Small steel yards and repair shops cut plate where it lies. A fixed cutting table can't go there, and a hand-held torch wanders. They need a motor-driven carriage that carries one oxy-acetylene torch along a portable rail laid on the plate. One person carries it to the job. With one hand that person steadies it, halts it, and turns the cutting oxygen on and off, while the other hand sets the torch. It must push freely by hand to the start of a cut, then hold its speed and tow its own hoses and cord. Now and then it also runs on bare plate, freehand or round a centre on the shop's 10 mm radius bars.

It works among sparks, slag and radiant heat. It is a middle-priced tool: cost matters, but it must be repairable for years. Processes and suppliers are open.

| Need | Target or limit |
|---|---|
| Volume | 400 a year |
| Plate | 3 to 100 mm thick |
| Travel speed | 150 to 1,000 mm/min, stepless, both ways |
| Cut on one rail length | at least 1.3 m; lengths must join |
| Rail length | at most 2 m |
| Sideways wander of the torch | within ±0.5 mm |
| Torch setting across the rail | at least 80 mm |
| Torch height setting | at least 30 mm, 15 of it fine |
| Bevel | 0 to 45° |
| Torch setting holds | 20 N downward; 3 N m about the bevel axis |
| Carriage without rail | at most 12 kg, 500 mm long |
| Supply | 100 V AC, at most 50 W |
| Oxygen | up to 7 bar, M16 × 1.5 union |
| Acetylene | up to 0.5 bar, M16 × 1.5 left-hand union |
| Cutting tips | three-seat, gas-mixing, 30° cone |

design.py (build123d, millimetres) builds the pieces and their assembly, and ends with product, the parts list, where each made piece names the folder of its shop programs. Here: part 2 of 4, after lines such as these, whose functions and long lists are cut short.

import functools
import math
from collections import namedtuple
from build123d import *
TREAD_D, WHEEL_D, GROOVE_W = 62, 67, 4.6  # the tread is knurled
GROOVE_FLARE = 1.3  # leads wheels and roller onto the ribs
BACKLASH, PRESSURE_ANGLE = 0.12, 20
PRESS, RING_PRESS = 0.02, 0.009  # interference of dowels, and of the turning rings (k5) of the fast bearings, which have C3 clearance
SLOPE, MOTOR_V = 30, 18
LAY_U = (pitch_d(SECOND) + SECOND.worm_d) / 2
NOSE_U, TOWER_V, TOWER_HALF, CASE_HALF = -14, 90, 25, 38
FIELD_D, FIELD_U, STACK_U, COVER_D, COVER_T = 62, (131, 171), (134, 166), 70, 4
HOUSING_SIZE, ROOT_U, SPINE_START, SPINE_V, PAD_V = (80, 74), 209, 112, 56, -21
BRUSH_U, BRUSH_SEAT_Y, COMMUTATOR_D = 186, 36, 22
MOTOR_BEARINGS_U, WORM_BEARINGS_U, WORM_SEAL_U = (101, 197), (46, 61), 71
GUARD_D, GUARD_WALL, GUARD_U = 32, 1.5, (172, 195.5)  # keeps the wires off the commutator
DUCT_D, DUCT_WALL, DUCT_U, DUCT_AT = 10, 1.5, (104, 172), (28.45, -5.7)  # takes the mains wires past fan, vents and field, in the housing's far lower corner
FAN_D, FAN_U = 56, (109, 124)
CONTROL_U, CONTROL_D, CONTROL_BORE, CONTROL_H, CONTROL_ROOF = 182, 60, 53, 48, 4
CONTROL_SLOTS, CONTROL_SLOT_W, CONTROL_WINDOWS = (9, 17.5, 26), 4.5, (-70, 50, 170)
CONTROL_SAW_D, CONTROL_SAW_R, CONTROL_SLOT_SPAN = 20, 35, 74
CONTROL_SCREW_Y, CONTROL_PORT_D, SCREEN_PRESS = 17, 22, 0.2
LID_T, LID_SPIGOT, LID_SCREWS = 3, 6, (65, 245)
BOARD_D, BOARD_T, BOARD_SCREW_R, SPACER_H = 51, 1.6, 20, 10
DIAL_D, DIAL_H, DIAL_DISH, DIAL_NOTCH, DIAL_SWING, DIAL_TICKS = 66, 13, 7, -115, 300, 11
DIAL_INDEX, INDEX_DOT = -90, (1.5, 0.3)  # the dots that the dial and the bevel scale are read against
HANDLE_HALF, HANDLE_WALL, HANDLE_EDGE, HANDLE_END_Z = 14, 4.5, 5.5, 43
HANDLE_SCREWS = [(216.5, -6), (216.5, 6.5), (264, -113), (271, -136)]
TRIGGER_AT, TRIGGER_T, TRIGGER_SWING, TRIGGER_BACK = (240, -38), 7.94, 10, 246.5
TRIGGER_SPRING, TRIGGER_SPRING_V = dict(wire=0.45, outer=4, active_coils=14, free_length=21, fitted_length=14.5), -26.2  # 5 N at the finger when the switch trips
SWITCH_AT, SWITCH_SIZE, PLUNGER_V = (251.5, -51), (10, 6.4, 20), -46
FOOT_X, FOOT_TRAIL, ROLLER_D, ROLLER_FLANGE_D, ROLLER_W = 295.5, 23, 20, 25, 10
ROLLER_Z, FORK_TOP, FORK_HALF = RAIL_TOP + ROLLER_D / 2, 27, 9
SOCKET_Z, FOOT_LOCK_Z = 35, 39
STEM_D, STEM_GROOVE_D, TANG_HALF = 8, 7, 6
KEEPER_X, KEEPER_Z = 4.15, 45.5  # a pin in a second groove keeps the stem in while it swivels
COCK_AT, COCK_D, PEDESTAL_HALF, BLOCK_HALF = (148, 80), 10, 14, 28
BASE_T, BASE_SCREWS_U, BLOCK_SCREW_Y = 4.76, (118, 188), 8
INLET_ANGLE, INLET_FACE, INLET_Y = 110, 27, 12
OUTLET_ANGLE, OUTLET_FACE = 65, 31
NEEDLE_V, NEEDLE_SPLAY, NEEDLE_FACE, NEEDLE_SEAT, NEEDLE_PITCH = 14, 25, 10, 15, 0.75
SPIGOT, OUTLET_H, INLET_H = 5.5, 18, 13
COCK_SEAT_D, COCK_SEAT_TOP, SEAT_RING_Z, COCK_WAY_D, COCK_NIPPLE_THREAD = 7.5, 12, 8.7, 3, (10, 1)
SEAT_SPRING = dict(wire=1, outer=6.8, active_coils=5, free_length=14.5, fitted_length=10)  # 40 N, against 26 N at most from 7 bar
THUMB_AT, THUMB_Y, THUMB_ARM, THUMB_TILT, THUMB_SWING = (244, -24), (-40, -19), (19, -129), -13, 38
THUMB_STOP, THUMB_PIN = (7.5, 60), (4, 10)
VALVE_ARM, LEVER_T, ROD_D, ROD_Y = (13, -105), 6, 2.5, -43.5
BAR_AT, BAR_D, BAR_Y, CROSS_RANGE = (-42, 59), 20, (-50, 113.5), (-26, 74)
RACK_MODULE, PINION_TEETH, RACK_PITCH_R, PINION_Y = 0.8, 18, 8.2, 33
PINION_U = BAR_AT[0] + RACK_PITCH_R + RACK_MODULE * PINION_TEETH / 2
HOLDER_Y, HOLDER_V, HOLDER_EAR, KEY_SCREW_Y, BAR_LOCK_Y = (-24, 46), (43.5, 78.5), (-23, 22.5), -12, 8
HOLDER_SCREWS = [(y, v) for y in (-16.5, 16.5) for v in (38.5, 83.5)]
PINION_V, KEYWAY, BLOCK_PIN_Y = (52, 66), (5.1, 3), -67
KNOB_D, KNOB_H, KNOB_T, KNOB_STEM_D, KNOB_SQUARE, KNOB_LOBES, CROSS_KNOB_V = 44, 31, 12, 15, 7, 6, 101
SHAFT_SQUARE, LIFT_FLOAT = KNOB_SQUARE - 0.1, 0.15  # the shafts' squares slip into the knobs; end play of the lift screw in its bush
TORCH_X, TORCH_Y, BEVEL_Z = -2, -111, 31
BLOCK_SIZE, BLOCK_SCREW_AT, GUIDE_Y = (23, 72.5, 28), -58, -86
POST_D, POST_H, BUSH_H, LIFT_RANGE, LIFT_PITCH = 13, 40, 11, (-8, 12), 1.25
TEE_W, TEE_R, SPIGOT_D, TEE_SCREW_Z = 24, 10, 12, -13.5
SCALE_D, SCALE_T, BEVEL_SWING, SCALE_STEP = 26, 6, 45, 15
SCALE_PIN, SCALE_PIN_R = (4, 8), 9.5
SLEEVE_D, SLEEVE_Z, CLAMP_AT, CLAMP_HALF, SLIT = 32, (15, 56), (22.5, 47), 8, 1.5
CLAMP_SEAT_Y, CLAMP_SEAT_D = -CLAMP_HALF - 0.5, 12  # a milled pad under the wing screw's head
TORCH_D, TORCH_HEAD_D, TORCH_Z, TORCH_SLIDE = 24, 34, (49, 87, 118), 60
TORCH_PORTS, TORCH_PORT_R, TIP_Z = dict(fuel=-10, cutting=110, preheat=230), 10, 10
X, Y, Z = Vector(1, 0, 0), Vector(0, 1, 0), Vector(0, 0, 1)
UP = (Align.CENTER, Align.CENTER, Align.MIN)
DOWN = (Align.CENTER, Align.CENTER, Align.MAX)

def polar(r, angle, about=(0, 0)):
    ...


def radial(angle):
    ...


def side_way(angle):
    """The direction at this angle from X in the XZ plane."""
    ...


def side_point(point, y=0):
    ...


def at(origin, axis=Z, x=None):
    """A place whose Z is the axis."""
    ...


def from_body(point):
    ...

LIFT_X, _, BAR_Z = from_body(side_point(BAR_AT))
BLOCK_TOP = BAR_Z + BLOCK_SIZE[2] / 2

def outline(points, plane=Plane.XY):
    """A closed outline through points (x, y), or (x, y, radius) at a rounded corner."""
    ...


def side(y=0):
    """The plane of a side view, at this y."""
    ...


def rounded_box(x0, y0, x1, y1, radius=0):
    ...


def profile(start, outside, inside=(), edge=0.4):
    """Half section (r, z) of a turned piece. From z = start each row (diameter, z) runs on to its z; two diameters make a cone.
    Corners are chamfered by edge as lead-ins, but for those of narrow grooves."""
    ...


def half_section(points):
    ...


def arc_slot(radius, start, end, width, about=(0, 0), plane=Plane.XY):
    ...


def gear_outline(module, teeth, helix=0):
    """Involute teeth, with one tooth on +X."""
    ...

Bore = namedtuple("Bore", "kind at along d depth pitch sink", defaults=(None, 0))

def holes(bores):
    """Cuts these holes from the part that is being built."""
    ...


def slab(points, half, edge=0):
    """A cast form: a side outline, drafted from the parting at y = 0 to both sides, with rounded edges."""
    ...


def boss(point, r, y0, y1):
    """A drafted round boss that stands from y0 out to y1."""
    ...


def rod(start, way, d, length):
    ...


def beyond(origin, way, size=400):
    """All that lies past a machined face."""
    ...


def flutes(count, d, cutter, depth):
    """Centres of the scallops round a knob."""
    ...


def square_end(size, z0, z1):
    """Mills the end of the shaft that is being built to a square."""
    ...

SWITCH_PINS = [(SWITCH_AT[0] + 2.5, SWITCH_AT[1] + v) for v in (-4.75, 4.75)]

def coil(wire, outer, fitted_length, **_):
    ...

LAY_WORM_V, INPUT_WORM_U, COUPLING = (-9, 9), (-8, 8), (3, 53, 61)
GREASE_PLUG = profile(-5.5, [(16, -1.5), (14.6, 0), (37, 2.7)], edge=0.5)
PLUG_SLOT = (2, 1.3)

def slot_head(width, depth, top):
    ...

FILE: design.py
def make_grease_plug():
    with BuildPart() as plug:
        revolve(half_section(GREASE_PLUG), Axis.Z)
        slot_head(*PLUG_SLOT, 2.7)
    return plug.part


# ---------------------------------------------------------------- Motor (Z is u)

def make_field():
    """A steel ring with two ferrite magnets."""
    with BuildPart() as field:
        revolve(half_section(profile(STACK_U[0] - 2, [(50, STACK_U[1] + 2)], [(36.8, STACK_U[1] + 2)], edge=0)), Axis.Z)
        Box(80, 16, 400, mode=Mode.SUBTRACT)
        revolve(half_section(profile(FIELD_U[0], [(FIELD_D, FIELD_U[1])], [(50, FIELD_U[1])])), Axis.Z)
    return field.part


def make_armature():
    tongue_end = LAY_U + COUPLING[2] + 0.5
    with BuildPart() as armature:
        revolve(half_section(profile(tongue_end - 8, [(8, 93), (10, FAN_U[1]), (12, STACK_U[0] - 7), ((22, 32), STACK_U[0]), (36, STACK_U[1]), ((32, 20), STACK_U[1] + 9),
                                                      (16, BRUSH_U - 7), (COMMUTATOR_D, BRUSH_U + 7), (9, MOTOR_BEARINGS_U[1]), (6, MOTOR_BEARINGS_U[1] + 6)])), Axis.Z)
        with Locations(*[(0, way * ((COUPLING[0] - 0.03) / 2 + 2.5), tongue_end) for way in (-1, 1)]):
            Box(10, 5, 10, align=DOWN, mode=Mode.SUBTRACT)
        with Locations((6.2, 0, FAN_U[1])):
            Box(4, 10, FAN_U[1] - 90, align=DOWN, mode=Mode.SUBTRACT)
    return armature.part


def make_fan():
    with BuildPart() as fan:
        revolve(half_section([(5.05, FAN_U[0]), (7, FAN_U[0]), (7, FAN_U[0] + 1.5), (FAN_D / 2, FAN_U[0] + 1.5), (FAN_D / 2, FAN_U[0] + 3.5),
                              (7, FAN_U[0] + 3.5), (7, FAN_U[1]), (5.05, FAN_U[1])]), Axis.Z)
        with Locations((0, 0, FAN_U[0] + 3)):
            with PolarLocations(FAN_D / 2 - 7.5, 12):
                Box(14, 1.5, FAN_U[1] - FAN_U[0] - 3, align=UP)
        with Locations((5, 0, FAN_U[0])):
            Box(1.5, 6, FAN_U[1] - FAN_U[0], align=UP)
    return fan.part


GUARD_HOLES = [Bore("drill", (way * GUARD_D / 2, 0, BRUSH_U), -X * way, 12, 4) for way in (-1, 1)]


def make_commutator_guard():
    """The brush holders pass through it, and hold it."""
    with BuildPart() as guard:
        revolve(half_section(rounded_box(GUARD_D / 2 - GUARD_WALL, GUARD_U[0], GUARD_D / 2, GUARD_U[1])), Axis.Z)
        holes(GUARD_HOLES)
    return guard.part


def make_wire_duct():
    with BuildPart() as duct:
        revolve(half_section(rounded_box(DUCT_D / 2 - DUCT_WALL, DUCT_U[0], DUCT_D / 2, DUCT_U[1])), Axis.Z)
    return duct.part


BRUSH_Y, BRUSH_SPRING = (COMMUTATOR_D / 2, 21), dict(wire=0.4, outer=4.6, active_coils=9, free_length=20, fitted_length=10)


def make_brush_holder():
    with BuildPart() as holder:
        revolve(half_section(profile(13, [(11.95, BRUSH_SEAT_Y), (15, BRUSH_SEAT_Y + 1)], [(0, 30), (8, BRUSH_SEAT_Y + 1)])), Axis.Z)
        Box(6.1, 5.1, 80, mode=Mode.SUBTRACT)
    return holder.part


def make_brush():
    with BuildPart() as brush:
        with Locations((0, 0, BRUSH_Y[0])):
            Box(6, 5, BRUSH_Y[1] - BRUSH_Y[0], align=UP)
    return brush.part


def make_brush_spring():
    return coil(**BRUSH_SPRING)


def make_brush_cap():
    with BuildPart() as cap:
        revolve(half_section(profile(BRUSH_Y[1] + BRUSH_SPRING["fitted_length"], [(8, BRUSH_SEAT_Y + 1), (15, BRUSH_SEAT_Y + 3.5)])), Axis.Z)
        slot_head(1.6, 1.2, BRUSH_SEAT_Y + 3.5)
    return cap.part


# ---------------------------------------------------------------- Speed controller

CONTROL_RIBS = [row for z in CONTROL_SLOTS for row in ((CONTROL_D, z - CONTROL_SLOT_W / 2), (CONTROL_D - 2, z + CONTROL_SLOT_W / 2))]
CONTROL_HOUSING = profile(0, [*CONTROL_RIBS, (CONTROL_D, CONTROL_H)], [(CONTROL_BORE, CONTROL_H - CONTROL_ROOF), (CONTROL_PORT_D, CONTROL_H)], edge=0.8)
CONTROL_HOLES = [*[Bore("drill", (0, y, CONTROL_H), -Z, 4.5, 5) for y in (-CONTROL_SCREW_Y, CONTROL_SCREW_Y)],
                 *[Bore("drill", radial(a) * CONTROL_D / 2 + Z * LID_SPIGOT / 2, -radial(a), 3.4, 5) for a in LID_SCREWS]]


def make_controller_housing():
    with BuildPart() as housing:
        revolve(half_section(CONTROL_HOUSING), Axis.Z)
        for middle in CONTROL_WINDOWS:
            for z in CONTROL_SLOTS:
                window = arc_slot(CONTROL_SAW_R, middle - CONTROL_SLOT_SPAN / 2, middle + CONTROL_SLOT_SPAN / 2, CONTROL_SAW_D, plane=Plane.XY.offset(z))
                extrude(window, CONTROL_SLOT_W / 2, both=True, mode=Mode.SUBTRACT)
        holes(CONTROL_HOLES)
    return housing.part


BOARD_SCREWS = [polar(BOARD_SCREW_R, a) for a in (0, 120, 215)]
CONTROL_LID = profile(0, [(CONTROL_D, LID_T), (CONTROL_BORE - 0.1, LID_T + LID_SPIGOT)], [(10.2, LID_T), (27, LID_T + LID_SPIGOT)], edge=0.6)
LID_HOLES = [*[Bore("tap", (*p, LID_T + LID_SPIGOT), -Z, 3, 6) for p in BOARD_SCREWS],
             *[Bore("tap", radial(a) * (CONTROL_BORE - 0.1) / 2 + Z * (LID_T + LID_SPIGOT / 2), -radial(a), 3, 6) for a in LID_SCREWS],
             Bore("drill", radial(DIAL_INDEX) * CONTROL_D / 2 + Z * LID_T / 2, -radial(DIAL_INDEX), *INDEX_DOT)]


def make_controller_lid():
    with BuildPart() as lid:
        revolve(half_section(CONTROL_LID), Axis.Z)
        holes(LID_HOLES)
    return lid.part


def make_controller_board():
    with BuildPart() as board:
        with BuildSketch():
            Circle(BOARD_D / 2)
            with Locations(*BOARD_SCREWS):
                Circle(3.2 / 2, mode=Mode.SUBTRACT)
        extrude(amount=BOARD_T)
    return board.part


SPEED_DIAL = profile(0, [(DIAL_D, DIAL_H)], [(6, DIAL_H - 5), (21, DIAL_H)], edge=0.8)
DIAL_HOLES = [Bore("tap", radial(DIAL_NOTCH) * 14 + Z * 3.5, -radial(DIAL_NOTCH), 4, 13)]
DIAL_RIM, NOTCH_W, TICK = (14, 28), 6.5, (0.8, 0.4)
DIAL_MARKS = [DIAL_INDEX + DIAL_SWING * (k / (DIAL_TICKS - 1) - 0.5) for k in range(DIAL_TICKS)]


def ticks(angles, r0, r1, z):
    with BuildSketch(Plane.XY.offset(z)) as marks:
        with Locations(*[Rot(0, 0, a) * Pos((r0 + r1) / 2, 0) for a in angles]):
            SlotCenterToCenter(r1 - r0, TICK[0])
    extrude(marks.sketch, TICK[1], both=True, mode=Mode.SUBTRACT)


def make_speed_dial():
    with BuildPart() as dial:
        revolve(half_section(SPEED_DIAL), Axis.Z)
        revolve(half_section(rounded_box(DIAL_RIM[0], 0, DIAL_RIM[1], DIAL_DISH)), Axis.Z, mode=Mode.SUBTRACT)
        with Locations(Rot(0, 0, DIAL_NOTCH) * Pos(DIAL_D / 2 - 3, 0)):
            Box(10, NOTCH_W, DIAL_DISH, align=UP, mode=Mode.SUBTRACT)
        ticks(DIAL_MARKS, CONTROL_D / 2 - 1, DIAL_D / 2, DIAL_H)
        holes(DIAL_HOLES)
    return dial.part


def make_potentiometer():
    with BuildPart() as pot:
        revolve(half_section(profile(-5.5, [(10, LID_T), (24, LID_T + 11)], [(6.06, LID_T + 4), (0, LID_T + 11)])), Axis.Z)
    return pot.part


def make_potentiometer_shaft():
    with BuildPart() as shaft:
        revolve(half_section(profile(-13.5, [(6, LID_T + 4)])), Axis.Z)
    return shaft.part


def make_spacer():
    with BuildPart() as spacer:
        add(hexagon(5.5, 0, SPACER_H))
        Cylinder(1.5, 5, align=DOWN)
        add(rod((0, 0, SPACER_H), -Z, 3, 6.5), mode=Mode.SUBTRACT)
    return spacer.part


# ---------------------------------------------------------------- Switches and supply

def make_receptacle():
    with BuildPart() as socket:
        revolve(half_section(profile(-10, [(18, 0), (21, 4), (27, 7), (18, 26)], [(0, 12), (14, 26)])), Axis.Z)
        with Locations((0, 0, -10)):
            with PolarLocations(4, 3, 60):
                Cylinder(1.2, 4, align=DOWN)
    return socket.part


def make_cord_plug():
    with BuildPart() as plug:
        revolve(half_section(profile(19, [(23, 33), (17, 38), (11, 43)], [(18, 26), (0, 43)], edge=1)), Axis.Z)
        add(rod((0, 0, 12.5), Z, 13.8, 14))
        with Locations((0, 0, 39.5)):
            Box(21, 7, 5)
        with Locations((0, 0, 21)):
            with PolarLocations(12.3, 12):
                Cylinder(1.5, 10, align=UP, mode=Mode.SUBTRACT)
    return plug.part


def make_fuse_holder():
    with BuildPart() as holder:
        revolve(half_section(profile(-23, [(10, -8), (12, 0), (15, 2.5), (12, 8)])), Axis.Z)
    return holder.part


def make_cable_bush(d):
    """For a hole of this diameter.."""
    with BuildPart() as bush:
        revolve(half_section(profile(-1, [(d + 3, 0), (d * 1.03, 12)], [(d - 2.4, 12)], edge=0.3)), Axis.Z)
    return bush.part


def make_earth_lug():
    with BuildPart() as lug:
        revolve(half_section(rounded_box(2.15, 0, 4, 0.8)), Axis.Z)
        with Locations((4.6, 0, 0)):
            Box(2, 3, 0.8, align=UP)
        add(rod((5, 0, 0.4), Z, 1.6, 4))
    return lug.part


TOGGLE_PIVOT = 4


def make_toggle_switch():
    with BuildPart() as switch:
        with Locations((0, 0, -5.75)):
            Box(12, 12, 11, align=DOWN)
        with Locations((0, 0, -16.75)):
            with GridLocations(4.5, 5, 3, 2):
                Box(0.8, 2, 3, align=DOWN)
        add(rod((0, 0, -6), Z, 6, 12))
        with Locations((0, 0, TOGGLE_PIVOT)):
            Sphere(2.05, mode=Mode.SUBTRACT)
            Cone(1.6, 2.5, 2.1, align=UP, mode=Mode.SUBTRACT)
    return switch.part


def make_toggle_lever():
    with BuildPart() as lever:
        Sphere(2)
        revolve(half_section([(0, 0), (1.2, 0), (1.5, 8), (2.4, 8), (2.9, 15, 2.2), (0, 15)]), Axis.Z)
    return lever.part


PLUNGER_OUT = 2


def make_microswitch():
    with BuildPart() as switch:
        Box(*SWITCH_SIZE)
        with Locations(*[(SWITCH_SIZE[0] / 2 + 1.5, 0, v) for v in (-8, 0, 8)]):
            Box(3, 2.8, 0.6)
        add([rod(side_point(p, -5) - side_point(SWITCH_AT), Y, 2.55, 10) for p in SWITCH_PINS], mode=Mode.SUBTRACT)
        add(rod((-SWITCH_SIZE[0] / 2, 0, PLUNGER_V - SWITCH_AT[1]), X, 2.5, 5), mode=Mode.SUBTRACT)
    return switch.part


def make_switch_plunger():
    with BuildPart() as plunger:
        revolve(half_section([(0, 0), (1.2, 0, 1.1), (1.2, 5.3), (0, 5.3)]), Axis.Z)
    return plunger.part


TRIGGER_TAIL = TRIGGER_BACK - TRIGGER_AT[0]


def trigger_back(v):
    """The point at this v of the face that lies on the handle when the trigger is pulled."""
    return (TRIGGER_TAIL + v * math.sin(math.radians(TRIGGER_SWING))) / math.cos(math.radians(TRIGGER_SWING)), v


TRIGGER = [(TRIGGER_TAIL, 7), (2, 7.5, 2), (-5.5, 0, 4), (-10.5, -12, 8), (-13, -34, 2), (-4, -33, 2), trigger_back(-29.4), trigger_back(-23),
           (TRIGGER_TAIL - PLUNGER_OUT, -9), (TRIGGER_TAIL - PLUNGER_OUT, -2, 8)]
TRIGGER_HOLES = [Bore("drill", (0, 0, TRIGGER_T), -Z, 3.1, 9),
                 Bore("drill", (TRIGGER_TAIL - 4, TRIGGER_SPRING_V, TRIGGER_T / 2), -X, 4.2, TRIGGER_SPRING["fitted_length"] - 4)]


def make_trigger():
    """Its tail stops it at rest, its back when it is pulled."""
    with BuildPart() as trigger:
        extrude(outline(TRIGGER), TRIGGER_T, dir=Z)
        holes(TRIGGER_HOLES)
    return trigger.part


# ---------------------------------------------------------------- Guide foot

TANG_SCREW = from_body(side_point(HANDLE_SCREWS[3])) - Vector(FOOT_X, 0, SOCKET_Z)
SOCKET_HEAD, SOCKET_TANG, SOCKET_H = rounded_box(-9, -9, 16, 9, 6), rounded_box(-5.5, -TANG_HALF, 13, TANG_HALF), (HANDLE_END_Z - SOCKET_Z, 24)
SOCKET_HOLES = [Bore("ream", (0, 0, 0), Z, STEM_D, 14.5), Bore("tap", (-9, 0, FOOT_LOCK_Z - SOCKET_Z), X, 4, 8), Bore("drill", TANG_SCREW - Y * TANG_HALF, Y, 4.2, 13),
                Bore("ream", (KEEPER_X, -TANG_HALF, KEEPER_Z - SOCKET_Z), Y, 2.5 - PRESS, 13, sink=2.9)]


def make_foot_socket():
    with BuildPart() as socket:
        extrude(outline(SOCKET_HEAD), SOCKET_H[0], dir=Z)
        extrude(outline(SOCKET_TANG), SOCKET_H[1], dir=Z)
        holes(SOCKET_HOLES)
    return socket.part


FOOT_STEM = profile(FORK_TOP - 9, [(6, FORK_TOP - 1.5), (4.7, FORK_TOP), (12, SOCKET_Z), (STEM_D - 0.04, FOOT_LOCK_Z - 2.1), (STEM_GROOVE_D, FOOT_LOCK_Z + 2.1),
                                   (STEM_D - 0.04, KEEPER_Z - 1.35), (2 * KEEPER_X - 2.7, KEEPER_Z + 1.35), (STEM_D - 0.04, SOCKET_Z + 14)])


def make_foot_stem():
    with BuildPart() as stem:
        revolve(half_section(FOOT_STEM), Axis.Z)
    return stem.part


FORK = [(-FOOT_TRAIL - 10, 7, 9), (9.5, 7, 4), (9.5, FORK_TOP, 2), (-FOOT_TRAIL - 10, FORK_TOP, 10)]
FORK_SLOT = rounded_box(-50, -ROLLER_W / 2 - 0.1, -7.5, ROLLER_W / 2 + 0.1, 4.2)
FORK_HOLES = [Bore("tap", (0, 0, FORK_TOP), -Z, 6, 11), Bore("ream", (-FOOT_TRAIL, -FORK_HALF, ROLLER_Z), Y, 6, 19)]


def make_foot_fork():
    with BuildPart() as fork:
        extrude(outline(FORK, side()), FORK_HALF, both=True)
        extrude(outline(FORK_SLOT), FORK_TOP, dir=Z, mode=Mode.SUBTRACT)
        holes(FORK_HOLES)
    return fork.part


ROLLER_FLARE_D = ROLLER_FLANGE_D - 2 * GROOVE_FLARE
ROLLER = profile(-ROLLER_W / 2, [(ROLLER_FLANGE_D, -GROOVE_W / 2 - GROOVE_FLARE), ((ROLLER_FLANGE_D, ROLLER_FLARE_D), -GROOVE_W / 2), (ROLLER_D, GROOVE_W / 2),
                                 ((ROLLER_FLARE_D, ROLLER_FLANGE_D), GROOVE_W / 2 + GROOVE_FLARE), (ROLLER_FLANGE_D, ROLLER_W / 2)], [(6, ROLLER_W / 2)])


def make_guide_roller():
    with BuildPart() as roller:
        revolve(half_section(ROLLER), Axis.Z)
    return roller.part


ROLLER_PIN = profile(-FORK_HALF - 2, [(9, -FORK_HALF), (5.96, FORK_HALF + 0.05), (4, FORK_HALF + 0.8), (5.96, FORK_HALF + 2.3)])


def make_roller_pin():
    with BuildPart() as pin:
        revolve(half_section(ROLLER_PIN), Axis.Z)
    return pin.part


# ---------------------------------------------------------------- Gas distributor

INLET_WAY, OUTLET_WAY = side_way(INLET_ANGLE), side_way(OUTLET_ANGLE)
FOOT_V = SPINE_V + BASE_T - COCK_AT[1]
NEEDLE_SPAN = (OUTLET_WAY.X / OUTLET_WAY.Z - INLET_WAY.X / INLET_WAY.Z) * NEEDLE_V
OUTLET_Y = INLET_Y + NEEDLE_SPAN * math.tan(math.radians(NEEDLE_SPLAY))


def needle_axis(way):
    """Where the near (fuel, -1) or far (oxygen, 1) needle crosses its outlet, and its direction."""
    return OUTLET_WAY * NEEDLE_V / OUTLET_WAY.Z + Y * way * OUTLET_Y, radial(way * NEEDLE_SPLAY)


def face_point(way, distance, x):
    """The point of a nipple face at this x."""
    return x, (distance - way.X * x) / way.Z


RIDGE_X = (OUTLET_FACE * INLET_WAY.Z - INLET_FACE * OUTLET_WAY.Z) / (OUTLET_WAY.X * INLET_WAY.Z - INLET_WAY.X * OUTLET_WAY.Z)
BLOCK_HEAD = [(20, 6, 4), (*face_point(OUTLET_WAY, OUTLET_FACE, 20), 1.5), (*face_point(INLET_WAY, INLET_FACE, RIDGE_X), 1), (*face_point(INLET_WAY, INLET_FACE, -17), 2)]
VALVE_BLOCK = [(-7, -10, 9), (5, -10, 9), *BLOCK_HEAD]
PEDESTAL = [(-11, FOOT_V), (11, FOOT_V), (11, -3.6, 10), *BLOCK_HEAD, (-11, 2.6, 10)]
DISTRIBUTOR_HOLES = dict(cock=[Bore("ream", (0, -BLOCK_HALF, 0), Y, COCK_D, 2 * BLOCK_HALF + 1)],
                         mouth=[Bore("drill", (0, BLOCK_HALF, 0), -Y, COCK_D, 0.5, sink=COCK_D + 0.8)],
                         foot=[Bore("tap", (0, y, FOOT_V), Z, 4, 9) for y in (-BLOCK_SCREW_Y, BLOCK_SCREW_Y)],
                         gas=[Bore("ream", OUTLET_WAY * OUTLET_FACE, -OUTLET_WAY, COCK_SEAT_D, OUTLET_FACE - 3, sink=COCK_SEAT_D),
                              Bore("tap", OUTLET_WAY * OUTLET_FACE, -OUTLET_WAY, COCK_NIPPLE_THREAD[0], 10.5, COCK_NIPPLE_THREAD[1]),
                              *[Bore("drill", OUTLET_WAY * OUTLET_FACE + Y * y, -OUTLET_WAY, d, depth) for y in (-OUTLET_Y, OUTLET_Y) for d, depth in ((8, SPIGOT), (3, 13))]])
for way in (-1, 1):
    cross, axis = needle_axis(way)
    DISTRIBUTOR_HOLES["gas"] += [Bore("drill", INLET_WAY * INLET_FACE + Y * way * INLET_Y, -INLET_WAY, d, depth) for d, depth in ((10, SPIGOT), (4, INLET_FACE - (3 if way > 0 else 13)))]
    DISTRIBUTOR_HOLES["gas"] += [Bore("drill", cross + axis * NEEDLE_FACE, -axis, 9, NEEDLE_SEAT), Bore("tap", cross + axis * NEEDLE_FACE, -axis, 10, 8.5, 1),
                                 Bore("drill", cross + axis * NEEDLE_FACE, -axis, 3, NEEDLE_FACE + 13)]


def make_distributor():
    with BuildPart() as block:
        extrude(outline(VALVE_BLOCK, side()), BLOCK_HALF, both=True)
        extrude(outline(PEDESTAL, side()), PEDESTAL_HALF, both=True)
        add([beyond(cross + axis * NEEDLE_FACE, axis) for cross, axis in map(needle_axis, (-1, 1))], mode=Mode.SUBTRACT)
        for group in DISTRIBUTOR_HOLES.values():
            holes(group)
    return block.part


BASE_HOLES = [Bore("drill", (COCK_AT[0], y, 0), Z, 4.5, 6, sink=9.2) for y in (-BLOCK_SCREW_Y, BLOCK_SCREW_Y)]


def make_valve_base():
    with BuildPart() as base:
        with BuildSketch():
            add(outline([(BASE_SCREWS_U[0] - 6, -9, 3), (COCK_AT[0] - 12, -15, 8), (COCK_AT[0] + 12, -15, 8), (BASE_SCREWS_U[1] + 7, -8, 5),
                         (BASE_SCREWS_U[1] + 7, 8, 5), (COCK_AT[0] + 12, 15, 8), (COCK_AT[0] - 12, 15, 8), (BASE_SCREWS_U[0] - 6, 9, 3)]))
            with Locations(*[(u, 0) for u in BASE_SCREWS_U]):
                Circle(5.5 / 2, mode=Mode.SUBTRACT)
        extrude(amount=BASE_T)
        holes(BASE_HOLES)
    return base.part


# The far O-ring goes in from the far end, behind a washer, so that neither ring passes a cross hole
COCK_RINGS_Y, COCK_GROOVE_D, COCK_WASHER, COCK_SQUARE, COCK_PORT = (-9, BLOCK_HALF - 1.2), 7.4, (8, 14, 1), 6, (3.2, 3)
COCK_CLIP_Y = BLOCK_HALF + COCK_WASHER[2] + 0.05
COCK_PLUG = profile(THUMB_Y[0] + 0.2, [(8, -BLOCK_HALF - 3), (14, -BLOCK_HALF), (COCK_D - 0.03, COCK_RINGS_Y[0] - 1), (COCK_GROOVE_D, COCK_RINGS_Y[0] + 1), (COCK_D - 0.03, INLET_Y - 2),
                                       (7, INLET_Y + 2), (COCK_D - 0.03, COCK_RINGS_Y[1] - 1), (COCK_GROOVE_D, COCK_CLIP_Y), (6, COCK_CLIP_Y + 0.75), (COCK_GROOVE_D, COCK_CLIP_Y + 2.5)], edge=0.3)
COCK_HOLES = [Bore("tap", (0, 0, THUMB_Y[0] + 0.2), Z, 3, 8), Bore("drill", X * COCK_D / 2, -X, COCK_WAY_D, COCK_D, sink=COCK_WAY_D + 0.3)]


def make_cock_plug():
    """Oxygen stands in the ring groove; the slot on -X leads it to the cross hole, which faces the seat. Z is y."""
    with BuildPart() as plug:
        revolve(half_section(COCK_PLUG), Axis.Z)
        square_end(COCK_SQUARE, THUMB_Y[0], THUMB_Y[0] + LEVER_T)
        with BuildSketch(Plane((-COCK_PORT[1], 0, INLET_Y / 2), x_dir=Z, z_dir=-X)):
            SlotCenterToCenter(INLET_Y, COCK_PORT[0])
        extrude(amount=3, mode=Mode.SUBTRACT)
        holes(COCK_HOLES)
    return plug.part


COCK_SEAT = profile(3, [(COCK_SEAT_D - 0.05, SEAT_RING_Z - 1), (5, SEAT_RING_Z + 1), (COCK_SEAT_D - 0.05, COCK_SEAT_TOP)], [(COCK_WAY_D, COCK_SEAT_TOP)], edge=0)


def make_cock_seat():
    """A spring presses its saddle on the plug, and an O-ring seals it in its bore. Z is the outlet's axis, from the middle of the plug.."""
    with BuildPart() as seat:
        revolve(half_section(COCK_SEAT), Axis.Z)
        add(rod(-Y * COCK_D, Y, COCK_D - 0.03, 2 * COCK_D), mode=Mode.SUBTRACT)
    return seat.part


def square_hole(size, z0, z1, turn=0):
    with Locations(Pos(0, 0, z0) * Rot(0, 0, turn)):
        Box(size + 0.04, size + 0.04, z1 - z0, align=UP, mode=Mode.SUBTRACT)


VALVE_LEVER = [(-8, -9, 6), (VALVE_ARM[0] + 4, -3.6, 3.2), (VALVE_ARM[0] + 4, 3.6, 3.2), (-8, 9, 6)]
VALVE_LEVER_HOLES = [Bore("drill", (0, 0, LEVER_T), -Z, COCK_SQUARE + 0.1, 7), Bore("drill", (VALVE_ARM[0], 0, LEVER_T), -Z, ROD_D + 0.1, 7)]


def make_valve_lever():
    with BuildPart() as lever:
        extrude(outline(VALVE_LEVER), LEVER_T, dir=Z)
        holes(VALVE_LEVER_HOLES)
        square_hole(COCK_SQUARE, 0, LEVER_T, OUTLET_ANGLE - VALVE_ARM[1])
    return lever.part


THUMB_T = THUMB_Y[1] - THUMB_Y[0]
THUMB_LEVER = [(0, 20, 8), (-20.5, 26, 5), (-18, 12, 4), (-9.5, 10, 4.2), (-10.5, -5, 10), (-14, -20, 3.4), (-5.5, -23, 3.4), (1, -11, 6),
               (10.5, -8, 7), (9.5, 10, 4.2), (18, 12, 4), (20.5, 26, 5)]
THUMB_STEP = -10.5
THUMB_SLOT = (THUMB_STOP[0], THUMB_STOP[1] - THUMB_TILT, THUMB_STOP[1] - THUMB_TILT + THUMB_SWING, THUMB_PIN[0] + 0.1)
THUMB_HOLES = [Bore("ream", (0, 0, THUMB_T), -Z, 8, THUMB_T + 1), Bore("drill", (*polar(THUMB_ARM[0], THUMB_ARM[1] - THUMB_TILT), THUMB_T), -Z, ROD_D + 0.1, 7)]


def make_thumb_lever():
    """A rocker: one lobe opens the cutting oxygen, the other shuts it."""
    with BuildPart() as lever:
        extrude(outline(THUMB_LEVER), THUMB_T, dir=Z)
        extrude(outline(rounded_box(-20, -30, 20, THUMB_STEP)), THUMB_T - LEVER_T, dir=Z, mode=Mode.SUBTRACT)
        extrude(arc_slot(*THUMB_SLOT), 4.5, dir=Z, mode=Mode.SUBTRACT)
        holes(THUMB_HOLES)
    return lever.part


STUD_TOP, HEAD_SLOT = THUMB_T + 3.5, (1.6, 1.5)
THUMB_STUD = profile(-7.5, [(5, -1.5), (3.9, 0), (7.96, THUMB_T + 0.7), (14, STUD_TOP)])


def make_thumb_stud():
    with BuildPart() as stud:
        revolve(half_section(THUMB_STUD), Axis.Z)
        slot_head(*HEAD_SLOT, STUD_TOP)
    return stud.part


ROD_ENDS = [side_point(polar(*THUMB_ARM, THUMB_AT), ROD_Y), side_point(polar(*VALVE_ARM, COCK_AT), ROD_Y)]
ROD_LENGTH, ROD_LEG, ROD_BEND = (ROD_ENDS[1] - ROD_ENDS[0]).length, 13, 3.2


def make_oxygen_rod():
    with BuildPart() as link:
        with BuildLine() as path:
            FilletPolyline((0, ROD_LEG), (0, 0), (ROD_LENGTH, 0), (ROD_LENGTH, ROD_LEG), radius=ROD_BEND)
        with BuildSketch(Plane((0, ROD_LEG, 0), z_dir=Y)):
            Circle(ROD_D / 2)
        sweep(path=path.line)
    return link.part


# The needle valves are drawn one turn open; z = 0 is where they cross their outlets.
BONNET_Z, BONNET_RING_Z, BONNET_AF, VALVE_KNOB_Z, VALVE_SQUARE = (3.5, 29), 25, 12.7, (30.5, 34.5, 40.5, 43.5), 3.2
NEEDLE_END_D, NEEDLE_LEAD = 4.3, 1.2  # the square end passes the O-ring freely, and a 16 degree cone opens the ring onto the stem (ISO 3601-2)
BONNET_WASHER = (10.1, 13.5, 1)
SEAT_Z = NEEDLE_FACE - NEEDLE_SEAT - 3 / math.tan(math.radians(59)) + NEEDLE_PITCH
BONNET = profile(BONNET_Z[0], [(10, NEEDLE_FACE - 1.6), (8.6, NEEDLE_FACE), (10, NEEDLE_FACE + 1), (15, NEEDLE_FACE + 6), (11, BONNET_Z[1])],
                 [(6, 16), (5.3, BONNET_RING_Z - 1), (7.4, BONNET_RING_Z + 1), (5.3, BONNET_Z[1])], edge=0.3)


def hexagon(af, z0, z1):
    return Solid.extrude(outline([polar(af / math.sqrt(3), a) for a in range(0, 360, 60)], Plane.XY.offset(z0)), Z * (z1 - z0))


def make_valve_bonnet():
    with BuildPart() as bonnet:
        revolve(half_section(BONNET), Axis.Z)
        add(hexagon(BONNET_AF, *BONNET_Z), mode=Mode.INTERSECT)
    return bonnet.part


NEEDLE = profile(SEAT_Z - 1.5, [((1.2, 4.8), SEAT_Z + 1.5), (4.8, 1.25), (7, BONNET_Z[0] - NEEDLE_PITCH), (4.9, 4.25), (6, 13), (5, VALVE_KNOB_Z[1] - NEEDLE_LEAD),
                                ((5, NEEDLE_END_D), VALVE_KNOB_Z[1]), (NEEDLE_END_D, VALVE_KNOB_Z[2] - 1.2), (2.3, VALVE_KNOB_Z[2] - 0.1), (3, VALVE_KNOB_Z[3] + 0.5)], edge=0.3)


def make_valve_needle():
    with BuildPart() as needle:
        revolve(half_section(NEEDLE), Axis.Z)
        square_end(VALVE_SQUARE, VALVE_KNOB_Z[1], VALVE_KNOB_Z[3])
    return needle.part


VALVE_KNOB = profile(VALVE_KNOB_Z[0], [(21, VALVE_KNOB_Z[3])], [(5.1, VALVE_KNOB_Z[1]), (VALVE_SQUARE + 0.1, VALVE_KNOB_Z[2]), (11, VALVE_KNOB_Z[3])], edge=1)
VALVE_FLUTES = (6, 21, 8.4, 1.5)


def cut_flutes(count, d, cutter, depth, z0, z1):
    add([rod((*centre, z0), Z, cutter, z1 - z0) for centre in flutes(count, d, cutter, depth)], mode=Mode.SUBTRACT)


def make_valve_knob():
    with BuildPart() as knob:
        revolve(half_section(VALVE_KNOB), Axis.Z)
        cut_flutes(*VALVE_FLUTES, VALVE_KNOB_Z[0], VALVE_KNOB_Z[3])
        square_hole(VALVE_SQUARE, *VALVE_KNOB_Z[1:3])
    return knob.part


# Hose connections: M12 x 1 at the torch hoses and M16 x 1.5 at the supply, each with a 60 degree seat; all those for fuel are left-handed, and their nuts notched
OUTLET_NIPPLE = profile(-SPIGOT + 0.3, [(7.9, 0), (9.5, OUTLET_H - 9), (12, OUTLET_H)], [(4.5, OUTLET_H - 3.9), ((4.5, 9), OUTLET_H)], edge=0.5)
INLET_NIPPLE = profile(-SPIGOT + 0.3, [(9.9, 0), (12.5, INLET_H - 9), (16, INLET_H)], [(6, INLET_H - 5.2), ((6, 12), INLET_H)], edge=0.8)
NIPPLE_FOOT = COCK_SEAT_TOP + SEAT_SPRING["fitted_length"] - OUTLET_FACE
COCK_NIPPLE = profile(NIPPLE_FOOT, [(COCK_NIPPLE_THREAD[0], -1.6), (8.6, 0), (10, BONNET_WASHER[2]), (15, 5), (9.5, OUTLET_H - 9), (12, OUTLET_H)],
                      [(4.5, OUTLET_H - 3.9), ((4.5, 9), OUTLET_H)], edge=0.3)


def make_cock_nipple():
    """Screwed in after plating; it comes out to change the seat."""
    with BuildPart() as nipple:
        revolve(half_section(COCK_NIPPLE), Axis.Z)
        add(hexagon(BONNET_AF, NIPPLE_FOOT, OUTLET_H), mode=Mode.INTERSECT)
    return nipple.part


def make_outlet_nipple():
    with BuildPart() as nipple:
        revolve(half_section(OUTLET_NIPPLE), Axis.Z)
    return nipple.part

def make_inlet_nipple():
    with BuildPart() as nipple:
        revolve(half_section(INLET_NIPPLE), Axis.Z)
    return nipple.part


def make_union_nut(d, af, lip, notched=False):
    """z = 0 is the nipple's mouth."""
    with BuildPart() as nut:
        revolve(half_section(profile(-8, [(af * 1.15, 6.5)], [(d, 1), (d - 1, 4), (lip, 6.5)], edge=1)), Axis.Z)
        add(hexagon(af, -8, 7), mode=Mode.INTERSECT)
        if notched:
            revolve(half_section([(af / 2 + 0.1, -1), (af / 2 + 2.1, -2.2), (af / 2 + 2.1, 0.2)]), Axis.Z, mode=Mode.SUBTRACT)
    return nut.part


FERRULE_Z, HOSE_D, SUPPLY_D, SUPPLY_END = 23, 11, 15, 29


def make_hose_tail():
    """With its ferrule, as crimped on."""
    with BuildPart() as tail:
        revolve(half_section(profile(-2.6, [((6, 9), 0), (9, 1), (10.6, 4), (8, 7.5), (13, FERRULE_Z)], [(4, FERRULE_Z - 2), (HOSE_D, FERRULE_Z)], edge=0.6)), Axis.Z)
    return tail.part


def make_supply_tail():
    with BuildPart() as tail:
        revolve(half_section(profile(-3.5, [((7.96, 12), 0), (12, 1), (14, 4), (9, SUPPLY_END - 3)], [(6, SUPPLY_END - 3)])), Axis.Z)
    return tail.part


def make_supply_hose_end():
    with BuildPart() as hose:
        revolve(half_section(rounded_box(4.5, 7.5, SUPPLY_D / 2, SUPPLY_END)), Axis.Z)
    return hose.part


def make_hose_clip():
    with BuildPart() as clip:
        revolve(half_section(rounded_box(SUPPLY_D / 2 - 0.2, 13, SUPPLY_D / 2 + 0.6, 21)), Axis.Z)
        add(rod((SUPPLY_D / 2 + 2.8, -5, 17), Y, 5.5, 11))
    return clip.part


def make_hose_tie():
    with BuildPart() as tie:
        for grow, mode in ((0.8, Mode.ADD), (0, Mode.SUBTRACT)):
            r = HOSE_D / 2 + grow
            extrude(outline([(*polar(HOSE_D * 0.6 + 2 * r, a), r) for a in (0, 120, 240)]), 7, both=True, mode=mode)
    return tie.part


# ---------------------------------------------------------------- Cross feed

HOLDER_BARREL = [(NOSE_U, HOLDER_V[0]), (NOSE_U, HOLDER_V[1]), (BAR_AT[0] - 15.5, HOLDER_V[1], 11), (BAR_AT[0] - 15.5, HOLDER_V[0], 15.5)]
HOLDER_EARS = rounded_box(HOLDER_EAR[0], 33, NOSE_U, 89)
HOLDER_HOLES = dict(bar=[Bore("ream", side_point(BAR_AT, HOLDER_Y[1]), -Y, BAR_D, HOLDER_Y[1] - HOLDER_Y[0] + 1)],
                    top=[Bore("bore", (PINION_U, PINION_Y, HOLDER_V[1]), -Z, 17, HOLDER_V[1] - PINION_V[0]), Bore("ream", (PINION_U, PINION_Y, PINION_V[0]), -Z, 10, 10, sink=10),
                         Bore("tap", (BAR_AT[0], BAR_LOCK_Y, HOLDER_V[1]), -Z, 5, 13)],
                    bottom=[Bore("tap", (BAR_AT[0], KEY_SCREW_Y, HOLDER_V[0]), Z, 8, 9, 1)],
                    ears=[Bore("drill", (NOSE_U, y, v), -X, 5.5, 9.5) for y, v in HOLDER_SCREWS])


def make_bar_holder():
    with BuildPart() as holder:
        extrude(outline(HOLDER_BARREL, side(HOLDER_Y[0])), HOLDER_Y[1] - HOLDER_Y[0], dir=Y)
        extrude(outline(HOLDER_EARS, side(HOLDER_Y[0])), HOLDER_EAR[1] - HOLDER_Y[0], dir=Y)
        for group in HOLDER_HOLES.values():
            holes(group)
    return holder.part


CROSS_BAR = profile(BAR_Y[0] - 22, [(13.98, BAR_Y[0]), (BAR_D - 0.04, BAR_Y[1])], [(0, BAR_Y[1] - 2.5), ((0, 2.9), BAR_Y[1])], edge=0.6)
RACK_STEP, RACK_GAPS, RACK_FLAT_Y = math.pi * RACK_MODULE, range(-13, 33), -12  # the bar ends in the middle of a gap, and this end enters the pinion
BAR_KEYWAY = (KEY_SCREW_Y + CROSS_RANGE[0], KEY_SCREW_Y + CROSS_RANGE[1])
BAR_UP = radial(SLOPE - 90)
BAR_HOLES = [Bore("tap", BAR_UP * 7 + Z * BLOCK_SCREW_AT, -BAR_UP, 5, 16), Bore("ream", -BAR_UP * 7 + Z * BLOCK_PIN_Y, BAR_UP, 3 - PRESS, 9.5, sink=2)]


def make_cross_bar():
    """Z is y; the rack faces +X, and the keyway, whose ends are the stops, faces +Y."""
    half = lambda r: RACK_STEP / 4 + (r - RACK_PITCH_R) * math.tan(math.radians(PRESSURE_ANGLE))
    root, top = RACK_PITCH_R - 1.25 * RACK_MODULE, RACK_PITCH_R + RACK_MODULE
    with BuildPart() as bar:
        revolve(half_section(CROSS_BAR), Axis.Z)
        extrude(outline(rounded_box(top, RACK_FLAT_Y, BAR_D, BAR_Y[1]), side()), BAR_D, both=True, mode=Mode.SUBTRACT)
        with BuildSketch(side()):
            with Locations(*[(0, PINION_Y + k * RACK_STEP) for k in RACK_GAPS]):
                Polygon((root, -half(root)), (top, -half(top)), (top, half(top)), (root, half(root)), align=None)
        extrude(amount=BAR_D, both=True, mode=Mode.SUBTRACT)
        with BuildSketch(Plane((0, BAR_D / 2 - KEYWAY[1], sum(BAR_KEYWAY) / 2), x_dir=Z, z_dir=Y)):
            SlotCenterToCenter(BAR_KEYWAY[1] - BAR_KEYWAY[0], KEYWAY[0])
        extrude(amount=5, mode=Mode.SUBTRACT)
        holes(BAR_HOLES)
    return bar.part


KEY_REACH = BAR_AT[1] - BAR_D / 2 - HOLDER_V[0]
KEY_SCREW = profile(0.3 - KEY_REACH - KEYWAY[1], [(KEYWAY[0] - 0.04, 0.2 - KEY_REACH), (8, -1.5), (6.6, 0), (12, 3.5)], edge=0.3)


def make_key_screw():
    """Its plain point fits the bar's keyway.."""
    with BuildPart() as screw:
        revolve(half_section(KEY_SCREW), Axis.Z)
        slot_head(*HEAD_SLOT, 3.5)
    return screw.part


KNOB_SEAT = 17
PINION_TOP = CROSS_KNOB_V + KNOB_H - 0.5
PINION = profile(HOLDER_V[0] + 1, [(9.96, PINION_V[0]), (RACK_MODULE * (PINION_TEETH + 2), PINION_V[1]), (9.96, CROSS_KNOB_V + KNOB_SEAT), (9.4, PINION_TOP)], edge=0.3)
PINION_HOLES = [Bore("tap", (0, 0, PINION_TOP), -Z, 4, 9)]


def make_pinion():
    with BuildPart() as pinion:
        revolve(half_section(PINION), Axis.Z)
        with BuildSketch(Plane.XY.offset(PINION_V[0])):
            Circle(10)
            add(gear_outline(RACK_MODULE, PINION_TEETH), mode=Mode.SUBTRACT)
        extrude(amount=PINION_V[1] - PINION_V[0], mode=Mode.SUBTRACT)
        square_end(SHAFT_SQUARE, CROSS_KNOB_V + KNOB_SEAT, PINION_TOP)
        holes(PINION_HOLES)
    return pinion.part


PINION_BUSH = profile(PINION_V[1] + 0.1, [(17.04, HOLDER_V[1]), (20, HOLDER_V[1] + 3), (14, CROSS_KNOB_V - 0.1)], [(10, CROSS_KNOB_V - 0.1)])


def make_pinion_bush():
    with BuildPart() as bush:
        revolve(half_section(PINION_BUSH), Axis.Z)
    return bush.part


FEED_KNOB = profile(0, [(KNOB_STEM_D, KNOB_H - KNOB_T), (KNOB_D, KNOB_H)], [(10, KNOB_SEAT), (KNOB_SQUARE + 0.1, KNOB_H)], edge=1)
KNOB_FLUTES = (KNOB_LOBES, KNOB_D, 16, 1.6)


def make_feed_knob():
    with BuildPart() as knob:
        revolve(half_section(FEED_KNOB), Axis.Z)
        cut_flutes(*KNOB_FLUTES, 0, KNOB_H)
        square_hole(KNOB_SQUARE, KNOB_SEAT, KNOB_H)
    return knob.part


# ---------------------------------------------------------------- Lift, bevel and torch

GUIDE_HEAD_Z, BLOCK_END = BLOCK_TOP - 4, BAR_Y[0] - TORCH_Y
BLOCK_HOLES = dict(top=[Bore("ream", (0, 0, 0), -Z, 16.5, BLOCK_SIZE[2] + 1, sink=16.5), Bore("tap", (0, 0, 0), -Z, 18, 12, 1),
                        Bore("ream", (0, GUIDE_Y - TORCH_Y, 0), -Z, 8, BLOCK_SIZE[2] + 1, sink=8), Bore("flat", (0, GUIDE_Y - TORCH_Y, 0), -Z, 12, 4 - LIFT_RANGE[0]),
                        Bore("drill", (0, BLOCK_SCREW_AT - TORCH_Y, 0), -Z, 5.5, 9)],
                   pin=[Bore("ream", (0, BLOCK_PIN_Y - TORCH_Y, -BLOCK_SIZE[2]), Z, 3 - PRESS, 8, sink=3.4)],
                   end=[Bore("ream", (0, BLOCK_END, -BLOCK_SIZE[2] / 2), -Y, 14, 22.5)])
LIFT_BLOCK = rounded_box(-BLOCK_SIZE[0] / 2, BLOCK_END - BLOCK_SIZE[1], BLOCK_SIZE[0] / 2, BLOCK_END, 1)


def make_lift_block():
    with BuildPart() as block:
        extrude(outline(LIFT_BLOCK), BLOCK_SIZE[2], dir=-Z)
        for group in BLOCK_HOLES.values():
            holes(group)
    return block.part


TEE_TOP, BUSH_TOP, BUSH_AF = BEVEL_Z + TEE_R, BLOCK_TOP + BUSH_H, 19.05
LIFT_BUSH = profile(TEE_TOP + LIFT_RANGE[1], [(16.46, BLOCK_TOP - 10), (18, BLOCK_TOP - 1.8), (16.6, BLOCK_TOP), (22, BUSH_TOP)], [(POST_D, BUSH_TOP - 6), (10, BUSH_TOP)], edge=0.5)


def make_lift_bush():
    with BuildPart() as bush:
        revolve(half_section(LIFT_BUSH), Axis.Z)
        add(hexagon(BUSH_AF, 0, BUSH_TOP), mode=Mode.INTERSECT)
    return bush.part


LIFT_KNOB_Z = BUSH_TOP + LIFT_FLOAT
LIFT_SCREW_TOP = LIFT_KNOB_Z + KNOB_H - 0.5
LIFT_SCREW = profile(55, [(8, BUSH_TOP - 10.5), (6.3, BUSH_TOP - 8.5), (12.6, BUSH_TOP - 6), (9.96, LIFT_KNOB_Z + KNOB_SEAT), (9.4, LIFT_SCREW_TOP)], edge=0.3)
LIFT_SCREW_HOLES = [Bore("tap", (0, 0, LIFT_SCREW_TOP), -Z, 4, 9)]


def make_lift_screw():
    with BuildPart() as screw:
        revolve(half_section(LIFT_SCREW), Axis.Z)
        square_end(SHAFT_SQUARE, LIFT_KNOB_Z + KNOB_SEAT, LIFT_SCREW_TOP)
        holes(LIFT_SCREW_HOLES)
    return screw.part


GUIDE_ROD = profile(TEE_TOP - 8.5, [(6, TEE_TOP - 1.5), (4.7, TEE_TOP), (7.96, GUIDE_HEAD_Z), (11, BLOCK_TOP)])


def make_guide_rod():
    """Its head is the lift's lower stop.."""
    with BuildPart() as guide:
        revolve(half_section(GUIDE_ROD), Axis.Z)
        slot_head(*HEAD_SLOT, BLOCK_TOP)
    return guide.part


TEE_LUG = 8
TEE = [(-TEE_R, TEE_R), (-TEE_R, -5.5, 5), (-TEE_LUG, -8.5, 4.2), (-TEE_LUG, -19, 2), (TEE_LUG, -19, 2), (TEE_LUG, -8.5, 4.2), (14, -1, 6), (32, -1, 3), (32, TEE_R)]
TEE_POST = profile(TEE_R - 1, [(POST_D - 0.04, POST_H)])
TEE_SLOT = (SCALE_PIN_R, 0, BEVEL_SWING, SCALE_PIN[0] + 0.1)
TEE_HOLES = dict(spigot=[Bore("ream", (TEE_W / 2, 0, 0), -X, SPIGOT_D, TEE_W + 1)], post=[Bore("tap", (0, 0, POST_H), -Z, 8, 30)],
                 jig=[Bore("tap", (0, GUIDE_Y - TORCH_Y, TEE_R), -Z, 6, 14), Bore("tap", (0, -TEE_LUG, TEE_SCREW_Z), Y, 5, 18), Bore("drill", (0, -TEE_LUG, TEE_SCREW_Z), Y, 5.5, TEE_LUG - 0.7),
                      Bore("drill", (TEE_W / 2 - 1.5, -TEE_R, 0), Y, *INDEX_DOT)])


def make_bevel_tee():
    with BuildPart() as tee:
        extrude(outline(TEE, Plane.YZ), TEE_W / 2, both=True)
        revolve(half_section(TEE_POST), Axis.Z)
        Box(TEE_W, SLIT, 20, align=DOWN, mode=Mode.SUBTRACT)
        extrude(arc_slot(*TEE_SLOT, plane=Plane.YZ.offset(TEE_W / 2)), 3, dir=-X, mode=Mode.SUBTRACT)
        for group in TEE_HOLES.values():
            holes(group)
    return tee.part


BEVEL_SCALE = profile(0, [(SCALE_D, SCALE_T)], [(SPIGOT_D, SCALE_T)])
SCALE_MARKS = range(180 - BEVEL_SWING, 181, SCALE_STEP)
SCALE_HOLES = [Bore("ream", (SCALE_PIN_R, 0, 0), Z, SCALE_PIN[0] - PRESS, 7, sink=4.3),
               Bore("ream", (0, -SCALE_D / 2, SCALE_T / 2), Y, 2.5 - PRESS, 8, sink=2)]  # a pin from below clocks the ring on the holder


def make_bevel_scale():
    with BuildPart() as scale_ring:
        revolve(half_section(BEVEL_SCALE), Axis.Z)
        ticks(SCALE_MARKS, TEE_R, SCALE_D / 2, 0)
        holes(SCALE_HOLES)
    return scale_ring.part


TEE_FACE = TORCH_X - LIFT_X - TEE_W / 2  # from the torch's axis
SPIGOT_END, ARM_END = TEE_FACE + TEE_W + 0.08, TEE_FACE - SCALE_T
HOLDER_SPIGOT = profile(ARM_END - 1, [(SPIGOT_D - 0.04, SPIGOT_END)])
TORCH_HOLDER_HOLES = dict(spigot=[Bore("tap", (-SPIGOT_END, 0, 0), X, 5, 10)], sleeve=[Bore("bore", (0, 0, SLEEVE_Z[1]), -Z, TORCH_D, SLEEVE_Z[1] + 14)],
                          pin=[Bore("ream", (SCALE_T / 2 - TEE_FACE, 0, -SPIGOT_D / 2), Z, 2.5 - PRESS, 5.5, sink=2)],
                          clamp=[Bore("tap", side_point(CLAMP_AT, CLAMP_SEAT_Y), Y, 6, 19.5), Bore("drill", side_point(CLAMP_AT, CLAMP_SEAT_Y), Y, 6.6, -CLAMP_SEAT_Y - 0.7)])


@functools.cache
def torch_holder_casting():
    with BuildPart() as casting:
        add(rod((0, 0, 0), Z, SLEEVE_D, 70))
        add(slab([(-20, SLEEVE_Z[0]), (20, SLEEVE_Z[0]), (20, SLEEVE_Z[1] + 2), (-20, SLEEVE_Z[1] + 2)], 20), mode=Mode.INTERSECT)
        add(Solid.make_sphere(9.7, Plane((-21, 0, 0))))
        add(Solid.revolve(half_section([(0, 21), (9.4, 21), (9.4, ARM_END + 2), (8, ARM_END + 3), (8, SPIGOT_END + 2), (0, SPIGOT_END + 2.4)]), 360, Axis.Z).moved(at((0, 0, 0), -X)))
        add(slab([(-34, 0), (-14, -2), (-9, 8), (-9, 34), (-14.5, 34), (-21, 13, 12), (-34, 7.5)], 7.5, 3))
        add(slab(rounded_box(10, CLAMP_AT[1] - 8, CLAMP_AT[0] + 7.5, CLAMP_AT[1] + 7.5, 5), CLAMP_HALF, 1.5))
        add(boss(CLAMP_AT, CLAMP_SEAT_D / 2, 2 - CLAMP_HALF, CLAMP_SEAT_Y - 2))
    return casting.part


def make_torch_holder():
    with BuildPart() as holder:
        add(torch_holder_casting())
        add([beyond((0, 0, SLEEVE_Z[1]), Z), beyond((-ARM_END, 0, 0), -X), rod(side_point(CLAMP_AT, CLAMP_SEAT_Y), -Y, CLAMP_SEAT_D + 1, 3)], mode=Mode.SUBTRACT)
        add(Solid.revolve(half_section(HOLDER_SPIGOT), 360, Axis.Z).moved(at((0, 0, 0), -X)))
        Box(40, SLIT, 140, align=(Align.MIN, Align.CENTER, Align.CENTER), mode=Mode.SUBTRACT)
        for group in TORCH_HOLDER_HOLES.values():
            holes(group)
    return holder.part


# The seat is one plain 30 degree cone, for a three-seat tip. Fuel and preheat oxygen enter in the grooves between the tip's lands
SEAT_D, SEAT_ANGLE, TIP_SEAT_Z, TIP_THREAD_END = 18, 30, (58, 74), 56.4
TIP_LANDS, GAS_WAY_D, GAS_WAY_SLANT = [(57, 60.5), (65, 67), (71.5, 73.5)], 1.5, 18
ROUGH_SEATS, ROUGH_POINT = dict(fuel=(16, 58.5), preheat=(11, 62.5)), 140  # d and z of the drilled steps, on whose cones the gas ways start square before the seat is bored
GROOVES_Z = [(lower[1] + upper[0]) / 2 for lower, upper in zip(TIP_LANDS, TIP_LANDS[1:])]
TORCH_AF, TORCH_FLATS_Z = 22, (60, 72)  # for a second spanner


def seat_d(z):
    return SEAT_D - 2 * (z - TIP_SEAT_Z[0]) * math.tan(math.radians(SEAT_ANGLE / 2))


TORCH_BODY = profile(TORCH_Z[0], [(TORCH_D - 0.04, TORCH_Z[1]), (TORCH_HEAD_D, TORCH_Z[2])],
                     [(20, TIP_THREAD_END), (19, TIP_SEAT_Z[0]), ((SEAT_D, seat_d(TIP_SEAT_Z[1])), TIP_SEAT_Z[1]), (0, TORCH_Z[2])], edge=0.5)


def drilling(start, end, d):
    return Bore("drill", start, (end - start).normalized(), d, (end - start).length)


def port(gas, r, z):
    return radial(TORCH_PORTS[gas]) * r + Z * z


def gas_way(gas, groove_z, end_z):
    """A slanted drilling from its step in the rough seat, which crosses the seat in the middle of a groove."""
    return drilling(*(port(gas, seat_d(groove_z) / 2 + (z - groove_z) * math.tan(math.radians(GAS_WAY_SLANT)), z) for z in (ROUGH_SEATS[gas][1], end_z)), GAS_WAY_D)


TORCH_HOLES = dict(axis=[Bore("drill", (0, 0, TIP_SEAT_Z[1]), Z, 4, 12)],
                   top=[*[Bore("drill", port(gas, TORCH_PORT_R, TORCH_Z[2]), -Z, 8, SPIGOT) for gas in TORCH_PORTS],
                        *[drilling(port("fuel", 9.1, z0), port("fuel", 9.1, z1), d) for d, z0, z1 in ((5, TORCH_Z[2] - SPIGOT, 92), (3.5, 92, 69.5))],
                        Bore("drill", port("preheat", 8.2, TORCH_Z[2] - SPIGOT), -Z, 4, 37)],
                   slanted=[drilling(port("cutting", 11, TORCH_Z[2]), Z * 85, 3.2), gas_way("fuel", GROOVES_Z[0], 70), gas_way("preheat", GROOVES_Z[1], 77)])


def make_torch_body():
    with BuildPart() as torch:
        revolve(half_section(TORCH_BODY), Axis.Z)
        with Locations(*[(0, way * (TORCH_AF / 2 + 2), TORCH_FLATS_Z[0]) for way in (-1, 1)]):
            Box(TORCH_D, 4, TORCH_FLATS_Z[1] - TORCH_FLATS_Z[0], align=UP, mode=Mode.SUBTRACT)
        for group in TORCH_HOLES.values():
            holes(group)
    return torch.part


NUT_Z, TIP_NUT_AF = (TORCH_Z[0] - 11, TORCH_Z[0] - 0.5, TIP_THREAD_END - 1.4), 20.637
TIP_NUT = profile(NUT_Z[0], [(23.6, NUT_Z[1]), (18.6, NUT_Z[1] + 1.6), (20, NUT_Z[2])], [(12.3, NUT_Z[2])], edge=0.5)


def make_tip_nut():
    """Its hexagon stands 8 out of the holder's sleeve.."""
    with BuildPart() as nut:
        revolve(half_section(TIP_NUT), Axis.Z)
        add(hexagon(TIP_NUT_AF, 0, NUT_Z[2]), mode=Mode.INTERSECT)
    return nut.part


def make_cutting_tip():
    lands = [row for z0, z1 in TIP_LANDS for row in ((seat_d(z0) - 1, z0), ((seat_d(z0), seat_d(z1)), z1))]
    with BuildPart() as tip:
        revolve(half_section(profile(TIP_Z, [((7.5, 12), 22), (12, NUT_Z[2]), (18.8, TIP_LANDS[0][0]), *lands[1:]], [(1.6, 30), (3, TIP_LANDS[2][1])], edge=0)), Axis.Z)
        for way in (X, -X):
            add([rod(way * 2.3 + Z * (TIP_Z - 1), way + Z * 80, 1.2, 61), *[rod(way * 3 + Z * z, way, 1, 5) for z in GROOVES_Z]], mode=Mode.SUBTRACT)
    return tip.part


# ---------------------------------------------------------------- Standard parts

BEARINGS = {"6001": (12, 28, 8), "6000": (10, 26, 8), "608": (8, 22, 7), "626": (6, 19, 6)}
CAP_HEADS = {4: (7, 3), 5: (8.5, 4)}
PAN_HEADS = {3: (5.6, 2.4), 4: (8, 3.1), 5: (9.5, 3.7)}
WASHER_M5, WASHER_M8 = (5.3, 10, 1), (8.4, 16, 1.6)
CLIPS = {4: (9, 0.7), 6: (12, 0.7)}


def make_ring(bore, outside, width, edge=0):
    with BuildPart() as ring:
        revolve(half_section(profile(0, [(outside, width)], [(bore, width)], edge)), Axis.Z)
    return ring.part


def make_bearing(name):
    """The inner and the outer ring."""
    bore, outside, width = BEARINGS[name]
    race = bore + 0.32 * (outside - bore)
    return make_ring(bore, race, width), make_ring(race + 0.6, outside, width, 0.3)


def shank(d, length):
    return [(0, -length), (d * 0.39, -length), (d / 2, d * 0.12 - length)]


def make_cap_screw(d, length):
    head, key = CAP_HEADS[d]
    with BuildPart() as screw:
        revolve(half_section([*shank(d, length), (d / 2, 0), (head / 2, 0), (head / 2, d * 0.9), (head / 2 - d * 0.1, d), (0, d)]), Axis.Z)
        add(hexagon(key, d * 0.45, d), mode=Mode.SUBTRACT)
    return screw.part


def make_pan_screw(d, length):
    head, high = PAN_HEADS[d]
    with BuildPart() as screw:
        revolve(half_section([*shank(d, length), (d / 2, 0), (head / 2, 0), (head / 2, high, high * 0.55), (0, high)]), Axis.Z)
        with Locations((0, 0, high)):
            with PolarLocations(0, 2, angular_range=180):
                Box(head * 0.5, d * 0.2, high * 0.6, align=DOWN, mode=Mode.SUBTRACT)
    return screw.part


def make_countersunk_screw(d, length):
    with BuildPart() as screw:
        revolve(half_section([*shank(d, length), (d / 2, -0.62 * d), (1.12 * d, 0), (0, 0)]), Axis.Z)
        add(hexagon(d * 0.625, -0.44 * d, 0), mode=Mode.SUBTRACT)
    return screw.part


def make_set_screw(d, length):
    with BuildPart() as screw:
        revolve(half_section([*shank(d, length), (d / 2, 0), (0, 0)]), Axis.Z)
        add(hexagon(d / 2, -d / 2, 0), mode=Mode.SUBTRACT)
    return screw.part


def make_wing_screw(d, length, span):
    high = span / 2
    with BuildPart() as screw:
        revolve(half_section([*shank(d, length), (d / 2, 0), (0.95 * d, 0), (0.75 * d, 1.3 * d, 1), (0, 1.3 * d)]), Axis.Z)
        for way in (-1, 1):
            extrude(outline([(way * d * 0.3, d * 0.2), (way * d * 0.7, d * 0.2), (way * span * 0.55, high * 0.62, span * 0.12), (way * span * 0.36, high * 1.08, span * 0.1),
                             (way * d * 0.3, d * 1.2)], side()), d * 0.2, both=True)
    return screw.part


def make_nut(d, af, high):
    with BuildPart() as nut:
        revolve(half_section(profile(0, [(af * 1.155, high)], [(d, high)], edge=0.3)), Axis.Z)
        add(hexagon(af, 0, high), mode=Mode.INTERSECT)
    return nut.part
